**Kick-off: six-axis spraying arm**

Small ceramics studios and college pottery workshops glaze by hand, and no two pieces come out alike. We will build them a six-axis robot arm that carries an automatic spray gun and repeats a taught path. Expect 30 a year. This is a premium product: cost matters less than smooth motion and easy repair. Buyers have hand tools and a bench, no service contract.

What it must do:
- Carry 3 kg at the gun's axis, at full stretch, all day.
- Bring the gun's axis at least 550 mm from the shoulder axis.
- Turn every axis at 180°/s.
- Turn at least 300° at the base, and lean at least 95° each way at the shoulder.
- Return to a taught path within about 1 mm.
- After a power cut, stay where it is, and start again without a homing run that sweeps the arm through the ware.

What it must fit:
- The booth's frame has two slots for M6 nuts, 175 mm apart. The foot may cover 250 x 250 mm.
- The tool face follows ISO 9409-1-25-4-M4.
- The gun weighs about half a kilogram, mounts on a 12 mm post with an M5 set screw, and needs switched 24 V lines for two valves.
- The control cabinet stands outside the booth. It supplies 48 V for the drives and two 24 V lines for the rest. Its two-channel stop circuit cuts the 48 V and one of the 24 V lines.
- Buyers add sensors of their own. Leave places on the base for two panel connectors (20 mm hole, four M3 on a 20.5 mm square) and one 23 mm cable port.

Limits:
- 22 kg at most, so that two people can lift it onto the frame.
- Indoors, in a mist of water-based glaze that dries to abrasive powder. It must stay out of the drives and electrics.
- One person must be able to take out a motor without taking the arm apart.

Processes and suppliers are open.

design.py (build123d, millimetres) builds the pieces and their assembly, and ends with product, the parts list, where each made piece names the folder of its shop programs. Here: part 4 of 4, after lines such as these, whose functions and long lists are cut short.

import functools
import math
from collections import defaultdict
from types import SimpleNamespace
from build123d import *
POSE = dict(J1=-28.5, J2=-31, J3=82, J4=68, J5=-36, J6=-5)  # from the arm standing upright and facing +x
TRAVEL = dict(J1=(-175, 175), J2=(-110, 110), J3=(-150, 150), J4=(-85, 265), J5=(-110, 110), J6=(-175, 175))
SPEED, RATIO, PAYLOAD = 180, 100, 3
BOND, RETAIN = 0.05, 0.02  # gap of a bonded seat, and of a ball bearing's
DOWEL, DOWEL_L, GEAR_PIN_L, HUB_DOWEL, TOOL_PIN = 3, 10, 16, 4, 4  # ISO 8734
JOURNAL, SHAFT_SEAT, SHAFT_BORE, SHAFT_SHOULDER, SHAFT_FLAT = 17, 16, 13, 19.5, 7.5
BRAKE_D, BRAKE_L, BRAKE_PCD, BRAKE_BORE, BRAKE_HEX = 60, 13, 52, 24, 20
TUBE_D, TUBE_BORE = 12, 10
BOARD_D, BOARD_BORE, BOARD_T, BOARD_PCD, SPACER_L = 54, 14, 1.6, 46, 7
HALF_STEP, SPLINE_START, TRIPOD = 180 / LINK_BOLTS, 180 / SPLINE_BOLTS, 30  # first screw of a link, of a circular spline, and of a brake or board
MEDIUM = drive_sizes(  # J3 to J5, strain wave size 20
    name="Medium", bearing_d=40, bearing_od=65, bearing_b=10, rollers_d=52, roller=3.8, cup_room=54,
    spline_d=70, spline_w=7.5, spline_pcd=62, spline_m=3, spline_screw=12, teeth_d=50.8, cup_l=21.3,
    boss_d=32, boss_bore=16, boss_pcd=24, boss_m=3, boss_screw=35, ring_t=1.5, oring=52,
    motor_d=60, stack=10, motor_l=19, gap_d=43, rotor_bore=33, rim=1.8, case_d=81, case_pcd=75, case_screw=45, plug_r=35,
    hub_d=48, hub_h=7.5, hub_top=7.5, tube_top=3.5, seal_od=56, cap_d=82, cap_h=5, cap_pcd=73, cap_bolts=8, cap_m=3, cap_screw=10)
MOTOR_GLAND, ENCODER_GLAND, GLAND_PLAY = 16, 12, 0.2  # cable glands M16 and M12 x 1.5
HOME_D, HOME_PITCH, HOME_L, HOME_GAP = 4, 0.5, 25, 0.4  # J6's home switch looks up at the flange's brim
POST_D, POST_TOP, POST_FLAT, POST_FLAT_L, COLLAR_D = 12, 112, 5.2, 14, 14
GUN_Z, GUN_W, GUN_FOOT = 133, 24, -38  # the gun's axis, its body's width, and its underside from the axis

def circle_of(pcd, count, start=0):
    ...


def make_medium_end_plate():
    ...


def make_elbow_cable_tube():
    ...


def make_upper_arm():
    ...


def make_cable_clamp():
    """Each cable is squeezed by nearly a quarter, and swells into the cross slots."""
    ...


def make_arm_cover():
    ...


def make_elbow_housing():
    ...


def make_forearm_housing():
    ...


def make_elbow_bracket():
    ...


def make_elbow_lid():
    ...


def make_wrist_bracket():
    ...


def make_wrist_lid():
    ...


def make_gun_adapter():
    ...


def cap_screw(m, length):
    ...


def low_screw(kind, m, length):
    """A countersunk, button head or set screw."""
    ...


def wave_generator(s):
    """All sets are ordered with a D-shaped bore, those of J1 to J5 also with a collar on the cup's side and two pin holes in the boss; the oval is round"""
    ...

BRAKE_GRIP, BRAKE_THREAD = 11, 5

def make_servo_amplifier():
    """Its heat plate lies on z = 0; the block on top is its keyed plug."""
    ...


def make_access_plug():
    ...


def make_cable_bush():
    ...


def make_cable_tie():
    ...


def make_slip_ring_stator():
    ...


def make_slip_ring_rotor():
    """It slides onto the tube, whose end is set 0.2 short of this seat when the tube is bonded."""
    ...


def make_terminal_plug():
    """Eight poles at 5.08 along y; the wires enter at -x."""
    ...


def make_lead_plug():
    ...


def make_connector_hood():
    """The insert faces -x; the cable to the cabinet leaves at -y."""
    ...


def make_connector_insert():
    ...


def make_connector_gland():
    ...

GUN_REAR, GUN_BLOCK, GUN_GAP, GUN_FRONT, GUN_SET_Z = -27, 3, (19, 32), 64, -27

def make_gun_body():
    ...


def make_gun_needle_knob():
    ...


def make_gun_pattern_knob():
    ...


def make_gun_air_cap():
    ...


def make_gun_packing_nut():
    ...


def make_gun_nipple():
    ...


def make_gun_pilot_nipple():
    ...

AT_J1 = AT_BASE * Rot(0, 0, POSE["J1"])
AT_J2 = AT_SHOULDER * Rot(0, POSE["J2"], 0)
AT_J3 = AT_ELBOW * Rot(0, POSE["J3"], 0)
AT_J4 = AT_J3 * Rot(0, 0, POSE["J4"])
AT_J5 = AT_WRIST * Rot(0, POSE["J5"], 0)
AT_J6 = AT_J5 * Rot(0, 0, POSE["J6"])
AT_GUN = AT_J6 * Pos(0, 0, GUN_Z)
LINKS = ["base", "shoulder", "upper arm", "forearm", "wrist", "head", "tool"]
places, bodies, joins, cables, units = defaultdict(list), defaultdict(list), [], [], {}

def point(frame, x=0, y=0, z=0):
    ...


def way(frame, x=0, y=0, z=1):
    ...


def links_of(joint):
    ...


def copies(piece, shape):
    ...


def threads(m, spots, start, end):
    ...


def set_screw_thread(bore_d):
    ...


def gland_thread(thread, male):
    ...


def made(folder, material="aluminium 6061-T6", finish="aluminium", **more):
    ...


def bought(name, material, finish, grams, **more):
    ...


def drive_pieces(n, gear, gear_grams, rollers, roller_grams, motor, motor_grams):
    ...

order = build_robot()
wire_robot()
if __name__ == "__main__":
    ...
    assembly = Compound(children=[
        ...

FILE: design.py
        *copies("Medium end plate", make_medium_end_plate()),  # Medium end plate
        *copies("Medium wave generator", wave_generator(MEDIUM)),  # Medium wave generator
        *copies("Screw M3x45", cap_screw(3, 45)),  # Screw M3x45
        *copies("Wrist bracket", make_wrist_bracket()),  # Wrist bracket
        *copies("Screw M3x20", cap_screw(3, 20)),  # Screw M3x20
        *copies("Screw M3x10", cap_screw(3, 10)),  # Screw M3x10
        *copies("Wrist lid", make_wrist_lid()),  # Wrist lid
        *copies("Button screw M3x6", low_screw("ISO7380", 3, 6)),  # Button screw M3x6
        *copies("Forearm housing", make_forearm_housing()),  # Forearm housing
        *copies("Elbow bracket", make_elbow_bracket()),  # Elbow bracket
        *copies("Screw M3x30", cap_screw(3, 30)),  # Screw M3x30
        *copies("Elbow housing", make_elbow_housing()),  # Elbow housing
        *copies("Elbow cable tube", make_elbow_cable_tube()),  # Elbow cable tube
        *copies("Access plug", make_access_plug()),  # Access plug
        *copies("Servo amplifier", make_servo_amplifier()),  # Servo amplifier
        *copies("Elbow lid", make_elbow_lid()),  # Elbow lid
        *copies("Slip ring stator", make_slip_ring_stator()),  # Slip ring stator
        *copies("Slip ring rotor", make_slip_ring_rotor()),  # Slip ring rotor
        *copies("Upper arm", make_upper_arm()),  # Upper arm
        *copies("Cable bush", make_cable_bush()),  # Cable bush
        *copies("Screw M4x20", cap_screw(4, 20)),  # Screw M4x20
        *copies("Cable clamp", make_cable_clamp()),  # Cable clamp
        *copies("Screw M4x30", cap_screw(4, 30)),  # Screw M4x30
        *copies("Arm cover", make_arm_cover()),  # Arm cover
        *copies("Countersunk screw M3x12", low_screw("ISO10642", 3, 12)),  # Countersunk screw M3x12
        *copies("Terminal plug", make_terminal_plug()),  # Terminal plug
        *copies("Gun body", make_gun_body()),  # Gun body
        *copies("Gun needle knob", make_gun_needle_knob()),  # Gun needle knob
        *copies("Gun pattern knob", make_gun_pattern_knob()),  # Gun pattern knob
        *copies("Gun air cap", make_gun_air_cap()),  # Gun air cap
        *copies("Gun packing nut", make_gun_packing_nut()),  # Gun packing nut
        *copies("Gun nipple", make_gun_nipple()),  # Gun nipple
        *copies("Gun pilot nipple", make_gun_pilot_nipple()),  # Gun pilot nipple
        *copies("Gun adapter", make_gun_adapter()),  # Gun adapter
        *copies("Countersunk screw M4x10", low_screw("ISO10642", 4, 10)),  # Countersunk screw M4x10
        *copies("Set screw M5x6", low_screw("ISO4026", 5, 6)),  # Set screw M5x6
        *copies("Connector hood", make_connector_hood()),  # Connector hood
        *copies("Connector insert", make_connector_insert()),  # Connector insert
        *copies("Connector gland", make_connector_gland()),  # Connector gland
        *copies("Lead plug", make_lead_plug()),  # Lead plug
        *copies("Cable tie", make_cable_tie()),  # Cable tie
    ])

    gun, brake = "automatic air spray gun, 1.0 nozzle, G1/4 ports", "spring-applied brake 1.2 N m, 24 V 8 W, 60 x 13, floating disc on a hexagon hub, D-bore 16"
    slip, connector = "through-bore slip ring 54 x 57, dog drive, 12 circuits 10 A", "heavy-duty connector 24B, hood with 46-pole 16 A insert and gland"
    nonius = "axial nonius magnet disc 30 x 5, 32 and 31 pole pairs at 1.28, on a steel hub with set screw thread, bore"
    standards = {"Screw": "ISO4762", "Countersunk screw": "ISO10642", "Button screw": "ISO7380", "Set screw": "ISO4026", "Washer": "ISO7089"}
    pieces = {
        **{name: made(name.lower().replace(" ", "_")) for name in (
            "Base", "Column", "Base gear case", "Turntable", "Shoulder housing", "Shoulder cap", "Upper arm", "Arm cover", "Elbow housing", "Elbow bracket",
            "Forearm housing", "Wrist bracket", "Wrist housing", "Wrist head", "Small bearing cap", "Small motor plate", "Small motor can", "Gun adapter", "Cable clamp")},
        "Elbow cable tube": made("elbow_cable_tube", "stainless steel 304", "stainless steel"),
        "Elbow lid": made("elbow_lid", "aluminium 5052-H32"),
        "Wrist lid": made("wrist_lid", "aluminium 5052-H32"),
        "Base floor": made("base_floor", "aluminium 5052-H32"),
        "Connector plate": made("connector_plate", "aluminium 5052-H32"),
        "Tool flange": made("tool_flange", "stainless steel 303", "stainless steel"),
        "Small rotor shaft": made("small_rotor_shaft", "stainless steel 303", "stainless steel"),
        "Encoder board": made("encoder_board", "FR4", "green"),
        "Small encoder board": made("small_encoder_board", "FR4", "green"),
        **drive_pieces("Large", "strain wave reducer, cup component set 25, 100 to 1, 67 N m, hollow wave generator", (210, 84, 126),
                       "crossed roller bearing 50 x 80 x 13, split outer ring, 20.9 kN", (156.8, 113.2), "frameless torque motor 70 x 18, bore 40, 1.25 N m, wound for 3000 rpm at 48 V, 10.3 A", (160.6, 110, 112.5)),
        **drive_pieces("Medium", "strain wave reducer, cup component set 20, 100 to 1, 40 N m, hollow wave generator", (130, 56, 84),
                       "crossed roller bearing 40 x 65 x 10, split outer ring, 10.6 kN", (92.7, 67.3), "frameless torque motor 60 x 10, bore 33, 0.5 N m, 48 V 5.5 A", (67.9, 70, 53.6)),
        **drive_pieces("Small", "strain wave reducer, short cup component set 14, 100 to 1, 5.4 N m", (30, 10, 22),
                       "crossed roller bearing 40 x 51 x 5, 2.2 kN", (15, 13), "frameless torque motor 40 x 6, bore 17, 0.1 N m, 24 V 2.7 A", (22.1, 28, 18.7)),
        "Ball bearing outer ring": {"bought": "BEARING 6803"},
        "Ball bearing inner ring": {"bought": "BEARING 6803"},
        "Small bearing outer ring": {"bought": "BEARING 684"},
        "Small bearing inner ring": {"bought": "BEARING 684"},
        "Shaft seal": bought("rotary shaft seal 17 x 23 x 3, slim, nbr", "rubber NBR", "black rubber", 1.3),
        "Small hub seal": bought("rotary shaft seal 44 x 50 x 3, slim, fkm", "rubber FKM", "black rubber", 2.5),
        "Felt ring": bought("felt sealing ring for a shaft of 12, 11.2 x 24 x 3, oiled", "felt", "grey felt", 0.3),
        "Vent filter": bought("filter felt strip 11 x 3, self-adhesive, 283 long", "felt", "black felt", 1.5),
        "Circlip": bought("external circlip 16 x 1, DIN 471", "spring steel", "blackened steel", 0.756, flexible=True),
        "Wave washer": bought("wave spring washer for bearing 6000, 25.6 x 21.4 x 0.3, 40 N", "spring steel", "bright steel", 0.365, flexible=True),
        "Brake body": bought(brake, "mild steel S235", "zinc steel", 130, threads=threads(2.5, circle_of(BOARD_PCD, 3, -TRIPOD), -BRAKE_L, BRAKE_THREAD - BRAKE_L)),
        "Brake armature": bought(brake, "mild steel S235", "nitrided grey steel", 35),
        "Brake disc": bought(brake, "steel disc with linings", "black linings", 12),
        "Brake hub": bought(brake, "steel C45", "blackened steel", 12),
        "Rotor magnet": bought(f"{nonius} 16", "stainless steel 430, ferrite rubber", "bright steel", 17, threads=set_screw_thread(SHAFT_SEAT)),
        "Output magnet": bought(f"{nonius} 12", "stainless steel 430, ferrite rubber", "bright steel", 20, threads=set_screw_thread(TUBE_D + BOND)),
        "Shaft magnet": bought("disc magnet 6 x 2, magnetised across, neodymium", "neodymium", "nickel", 0.4),
        "Home switch": bought("inductive proximity switch M4 x 0.5 x 25, range 0.8, 24 V PNP, 10 mA", "stainless steel 303", "stainless steel", 2,
                              threads=[{"male": True, "d": HOME_D, "pitch": HOME_PITCH, "from": [0, 0, 0], "to": [0, 0, -HOME_L]}]),
        "Board spacer": bought("round spacer M2.5 x 7, bore 2.7, outside 5, aluminium", "aluminium", "aluminium", 0.26),
        "Servo amplifier": bought("miniature servo amplifier 34 x 23, 48 V, 10 A and 20 A peak, CANopen, BiSS and SSI input, brake output, 2 W loss", "aluminium, FR4", "black plastic", 18),
        "Joint socket": bought("keyed socket with metal flange and its crimp plug, 4 poles 20 A and 2 poles 2 A", "zinc", "black plastic", 5),
        "Wrist socket": bought("keyed socket with metal flange and its crimp plugs, 4 poles 8 A and 14 poles 2 A", "zinc", "black plastic", 7),
        "Earth tag": bought("solder tag M3, tinned brass", "brass", "tin", 0.1),
        "Motor gland": bought("EMC cable gland M16 x 1.5 with long thread, cable 5 to 9, nickel-plated brass", "brass", "nickel", 22, threads=gland_thread(MOTOR_GLAND, True)),
        "Motor gland nut": bought("lock nut M16 x 1.5, nickel-plated brass", "brass", "nickel", 3, threads=gland_thread(MOTOR_GLAND, False)),
        "Cable gland": bought("EMC cable gland M12 x 1.5 with long thread, cable 3 to 6.5, nickel-plated brass", "brass", "nickel", 13, threads=gland_thread(ENCODER_GLAND, True)),
        "Gland nut": bought("lock nut M12 x 1.5, nickel-plated brass", "brass", "nickel", 2, threads=gland_thread(ENCODER_GLAND, False)),
        "Cable bush": bought("snap bush for a hole of 12 in a wall of 5, bore 9.9, nylon", "PA6", "black plastic", 0.4),
        "Cable boot": bought("push-in cable sleeve for a hole of 3.5, bore 2.5, 4 long", "rubber", "black rubber", 0.03),
        "Access plug": bought("push-in blanking plug for a hole of 3.5", "rubber", "black rubber", 0.1),
        "Port plug": bought("push-in blanking plug for a hole of 23", "rubber", "black rubber", 2),
        "Cable tie": bought("cable tie 2.5 wide, nylon, cut off", "PA6", "white plastic", 0.1),
        "Slip ring stator": bought(slip, "aluminium", "#9a8d5a brass", 170),
        "Slip ring rotor": bought(slip, "PBT-GF30 with gold rings", "black plastic", 40),
        "Terminal plug": bought("pluggable terminal block, 8 poles at 5.08, 15 A", "PA6", "#3fb55a plastic", 14),
        "Lead plug": bought("latching wire plug, 3 poles at 2.5, 3 A", "PA6", "black plastic", 1),
        "Connector hood": bought(connector, "aluminium A380", "grey paint", 210),
        "Connector insert": bought(connector, "PC", "light grey plastic", 85),
        "Connector gland": bought(connector, "PA6", "light grey plastic", 25),
        "Gun body": bought(gun, "aluminium", "chrome", 290, threads=[{"male": False, "d": 5, "pitch": 0.8, "from": [0, GUN_W / 2, GUN_SET_Z], "to": [0, POST_D / 2, GUN_SET_Z]}]),
        "Gun needle knob": bought(gun, "aluminium", "nickel", 55),
        "Gun pattern knob": bought(gun, "brass", "chrome", 18),
        "Gun air cap": bought(gun, "aluminium", "chrome", 50),
        "Gun packing nut": bought(gun, "brass", "brass", 20),
        "Gun nipple": bought(gun, "brass", "nickel", 14),
        "Gun pilot nipple": bought(gun, "brass", "nickel", 8),
        **{name: bought(f"hardened dowel pin {d} m6 x {length}, steel, ISO 8734", "hardened steel, 60 HRC", "ground steel", round(0.00617 * d * d * length, 2))
           for name, d, length in (("Dowel", DOWEL, DOWEL_L), ("Gear pin", DOWEL, GEAR_PIN_L), ("Hub dowel", HUB_DOWEL, DOWEL_L), ("Tool pin", TOOL_PIN, DOWEL_L))},
        # Cap screws are class 12.9 and low heads 10.9, nickel plated, set with sealing threadlocker: M2.5 0.8 N m, M3 1.8, M4 4.2, M5 8, M6 12;
        # those of boards, sockets, tags, amplifiers and lids, and the magnet discs' set screws, 0.3 N m.
        **{name: {"bought": f"{standards[kind]} {size}", "material": "alloy steel", "finish": "nickel"} for name in places for kind, _, size in [name.rpartition(" ")] if kind in standards},
    }
    axes = {"J1": (AT_J1, (0, 0, 1)), "J2": (AT_J2, (0, 1, 0)), "J3": (AT_J3, (0, 1, 0)), "J4": (AT_J4, (0, 0, 1)), "J5": (AT_J5, (0, 1, 0)), "J6": (AT_J6, (0, 0, 1))}
    joints = []
    for name, (frame, axis) in axes.items():
        own, moved, rotor = links_of(name)
        hinge = {"type": "hinge", "on": own, "at": point(frame), "axis": way(frame, *axis)}
        joints += [{"name": name, "moves": moved, "range": [end - POSE[name] for end in TRAVEL[name]], **hinge}, {"name": rotor, "moves": rotor, **hinge}]
    # rated: the reducer's rating, or motor x 100 x 0.7 where that is less; peak likewise
    torques = {"J1": (67, 157), "J2": (67, 157), "J3": (35, 82), "J4": (35, 82), "J5": (35, 82), "J6": (5.4, 19)}

    def pose(seconds, **angles):
        return {"move": {name: angle - POSE[name] for name, angle in angles.items()}, "seconds": seconds}

    product = {
        "name": "Six-axis aluminium spraying arm",
        "yearly": 30,
        "pieces": pieces,
        "bodies": {name: bodies[name] for name in [*LINKS, *[joint + " rotor" for joint in axes]]},
        "joins": joins,  # glue: retaining compound or epoxy on a round seat; J6's board sticks to its can's floor by a film that peels off
        "joints": joints,
        "couples": [{"follows": name + " rotor", "drive": name, "ratio": -RATIO, "between": units[name]["generator"] + units[name]["cup"], "unit": True} for name in axes],
        "drives": [{"joint": name, "by": units[name]["motor"], "rated": torques[name][0], "peak": torques[name][1], "speed": SPEED, "brake": name != "J6"} for name in axes],
        "tools": [{"on": "Gun adapter-1", "at": point(AT_GUN), "payload_kg": PAYLOAD}],
        # Supply, all from the cabinet through the heavy-duty connector. Its two-channel stop circuit cuts 48 V and the brakes' 24 V, so that the brakes close.
        #   48 V, fused at 32 A: three servo amplifiers in the cabinet; J1 and J2 10.3 A (18.5 A peak, two poles a phase), J3 5.5 A (13 A)
        #   48 V, fused at 10 A: through the slip ring to the three amplifiers in the elbow bracket; J4 and J5 5.5 A (13 A), J6 2.7 A (7.5 A, held to 24 V)
        #   24 V for the brakes, 0.33 A each: every amplifier switches its own, with a varistor. A hold-to-run button in the cabinet frees one chosen brake while 48 V is off.
        #     J6 has none, and its gear's friction holds the gun
        #   24 V for logic, fused at 2 A: the wrist's amplifiers, which the cabinet leads over CAN, and J6's home switch
        #   5 V, 150 mA from each amplifier: its own encoder board, on an RS-422 line of its own (BiSS-C; J6 SSI)
        #   Earth: a core to the tag on each end plate and on the head; the glands take the screens. Seats are left bare, so the gun is earthed through J6's preloaded rollers
        # Each joint's motor cable ends in its socket, from which three phases, two brake leads and the earth lead branch; six encoder cores end in the board's plug.
        #   J1, through the base's far wall, and J2, through the shoulder cap: a motor cable of 8 (4 x 1.5 and 2 x 0.25 mm2) and an encoder cable of 4.5 (3 x 2 x 0.08, for the plug's JST SH contacts)
        #   J3: the middle one of the arm's three cables (4 x 0.75, 2 x 0.25 and 3 x 2 x 0.08 screened). The two others go to the slip ring
        #   Slip ring, 12 circuits: 48 V, 0 V, earth, both 24 V, two for CAN, and five tool lines of 24 V 1 A from the green terminal plug to the two lead plugs
        #   J4 to J6: loose, fine-stranded PTFE cores in a braided sleeve, laid with a twentieth of slack; they twist in the hollow joints as no jacketed cable could.
        #     Their crimped contacts are drawn through first, and then snapped into the plugs. J4 and J5: 4 x 0.5, 2 x 0.14 and 6 x 0.05; J6: 4 x 0.25, 5 x 0.14 and 9 x 0.05
        # J1 to J5 know their angles at power-up; J6 turns to the edge of its flange's brim, and counts its motor's turns from there.
        # Pilot air opens the gun. Its valves and hoses belong to the booth; the paint hose goes on with an elbow
        "cables": cables,
        "order": order,
        "show": [
            pose(1.2, J1=-50, J2=20, J3=100, J4=118, J5=45, J6=-130),
            pose(1.2, J1=45, J2=20, J3=100, J4=62, J5=-45, J6=-50),
            pose(0.5, J1=45, J2=38, J3=70, J4=72, J5=-45, J6=-65),
            pose(1.2, J1=-50, J2=38, J3=70, J4=108, J5=45, J6=-115),
            pose(0.6, J1=-50, J2=60, J3=30, J4=90, J5=60, J6=-90),
            pose(1.2, J1=45, J2=60, J3=30, J4=90, J5=-60, J6=-90),
            pose(1.2, **POSE)],
        "stands": False,
        "mounted": ["Base floor-1", *[f"Screw M6x20-{k + 1}" for k in range(4)]],
        "beside": ["Connector hood-1", "Connector insert-1", "Connector gland-1"],
        "spec": {"grams": 19500, "volts": 48},
    }
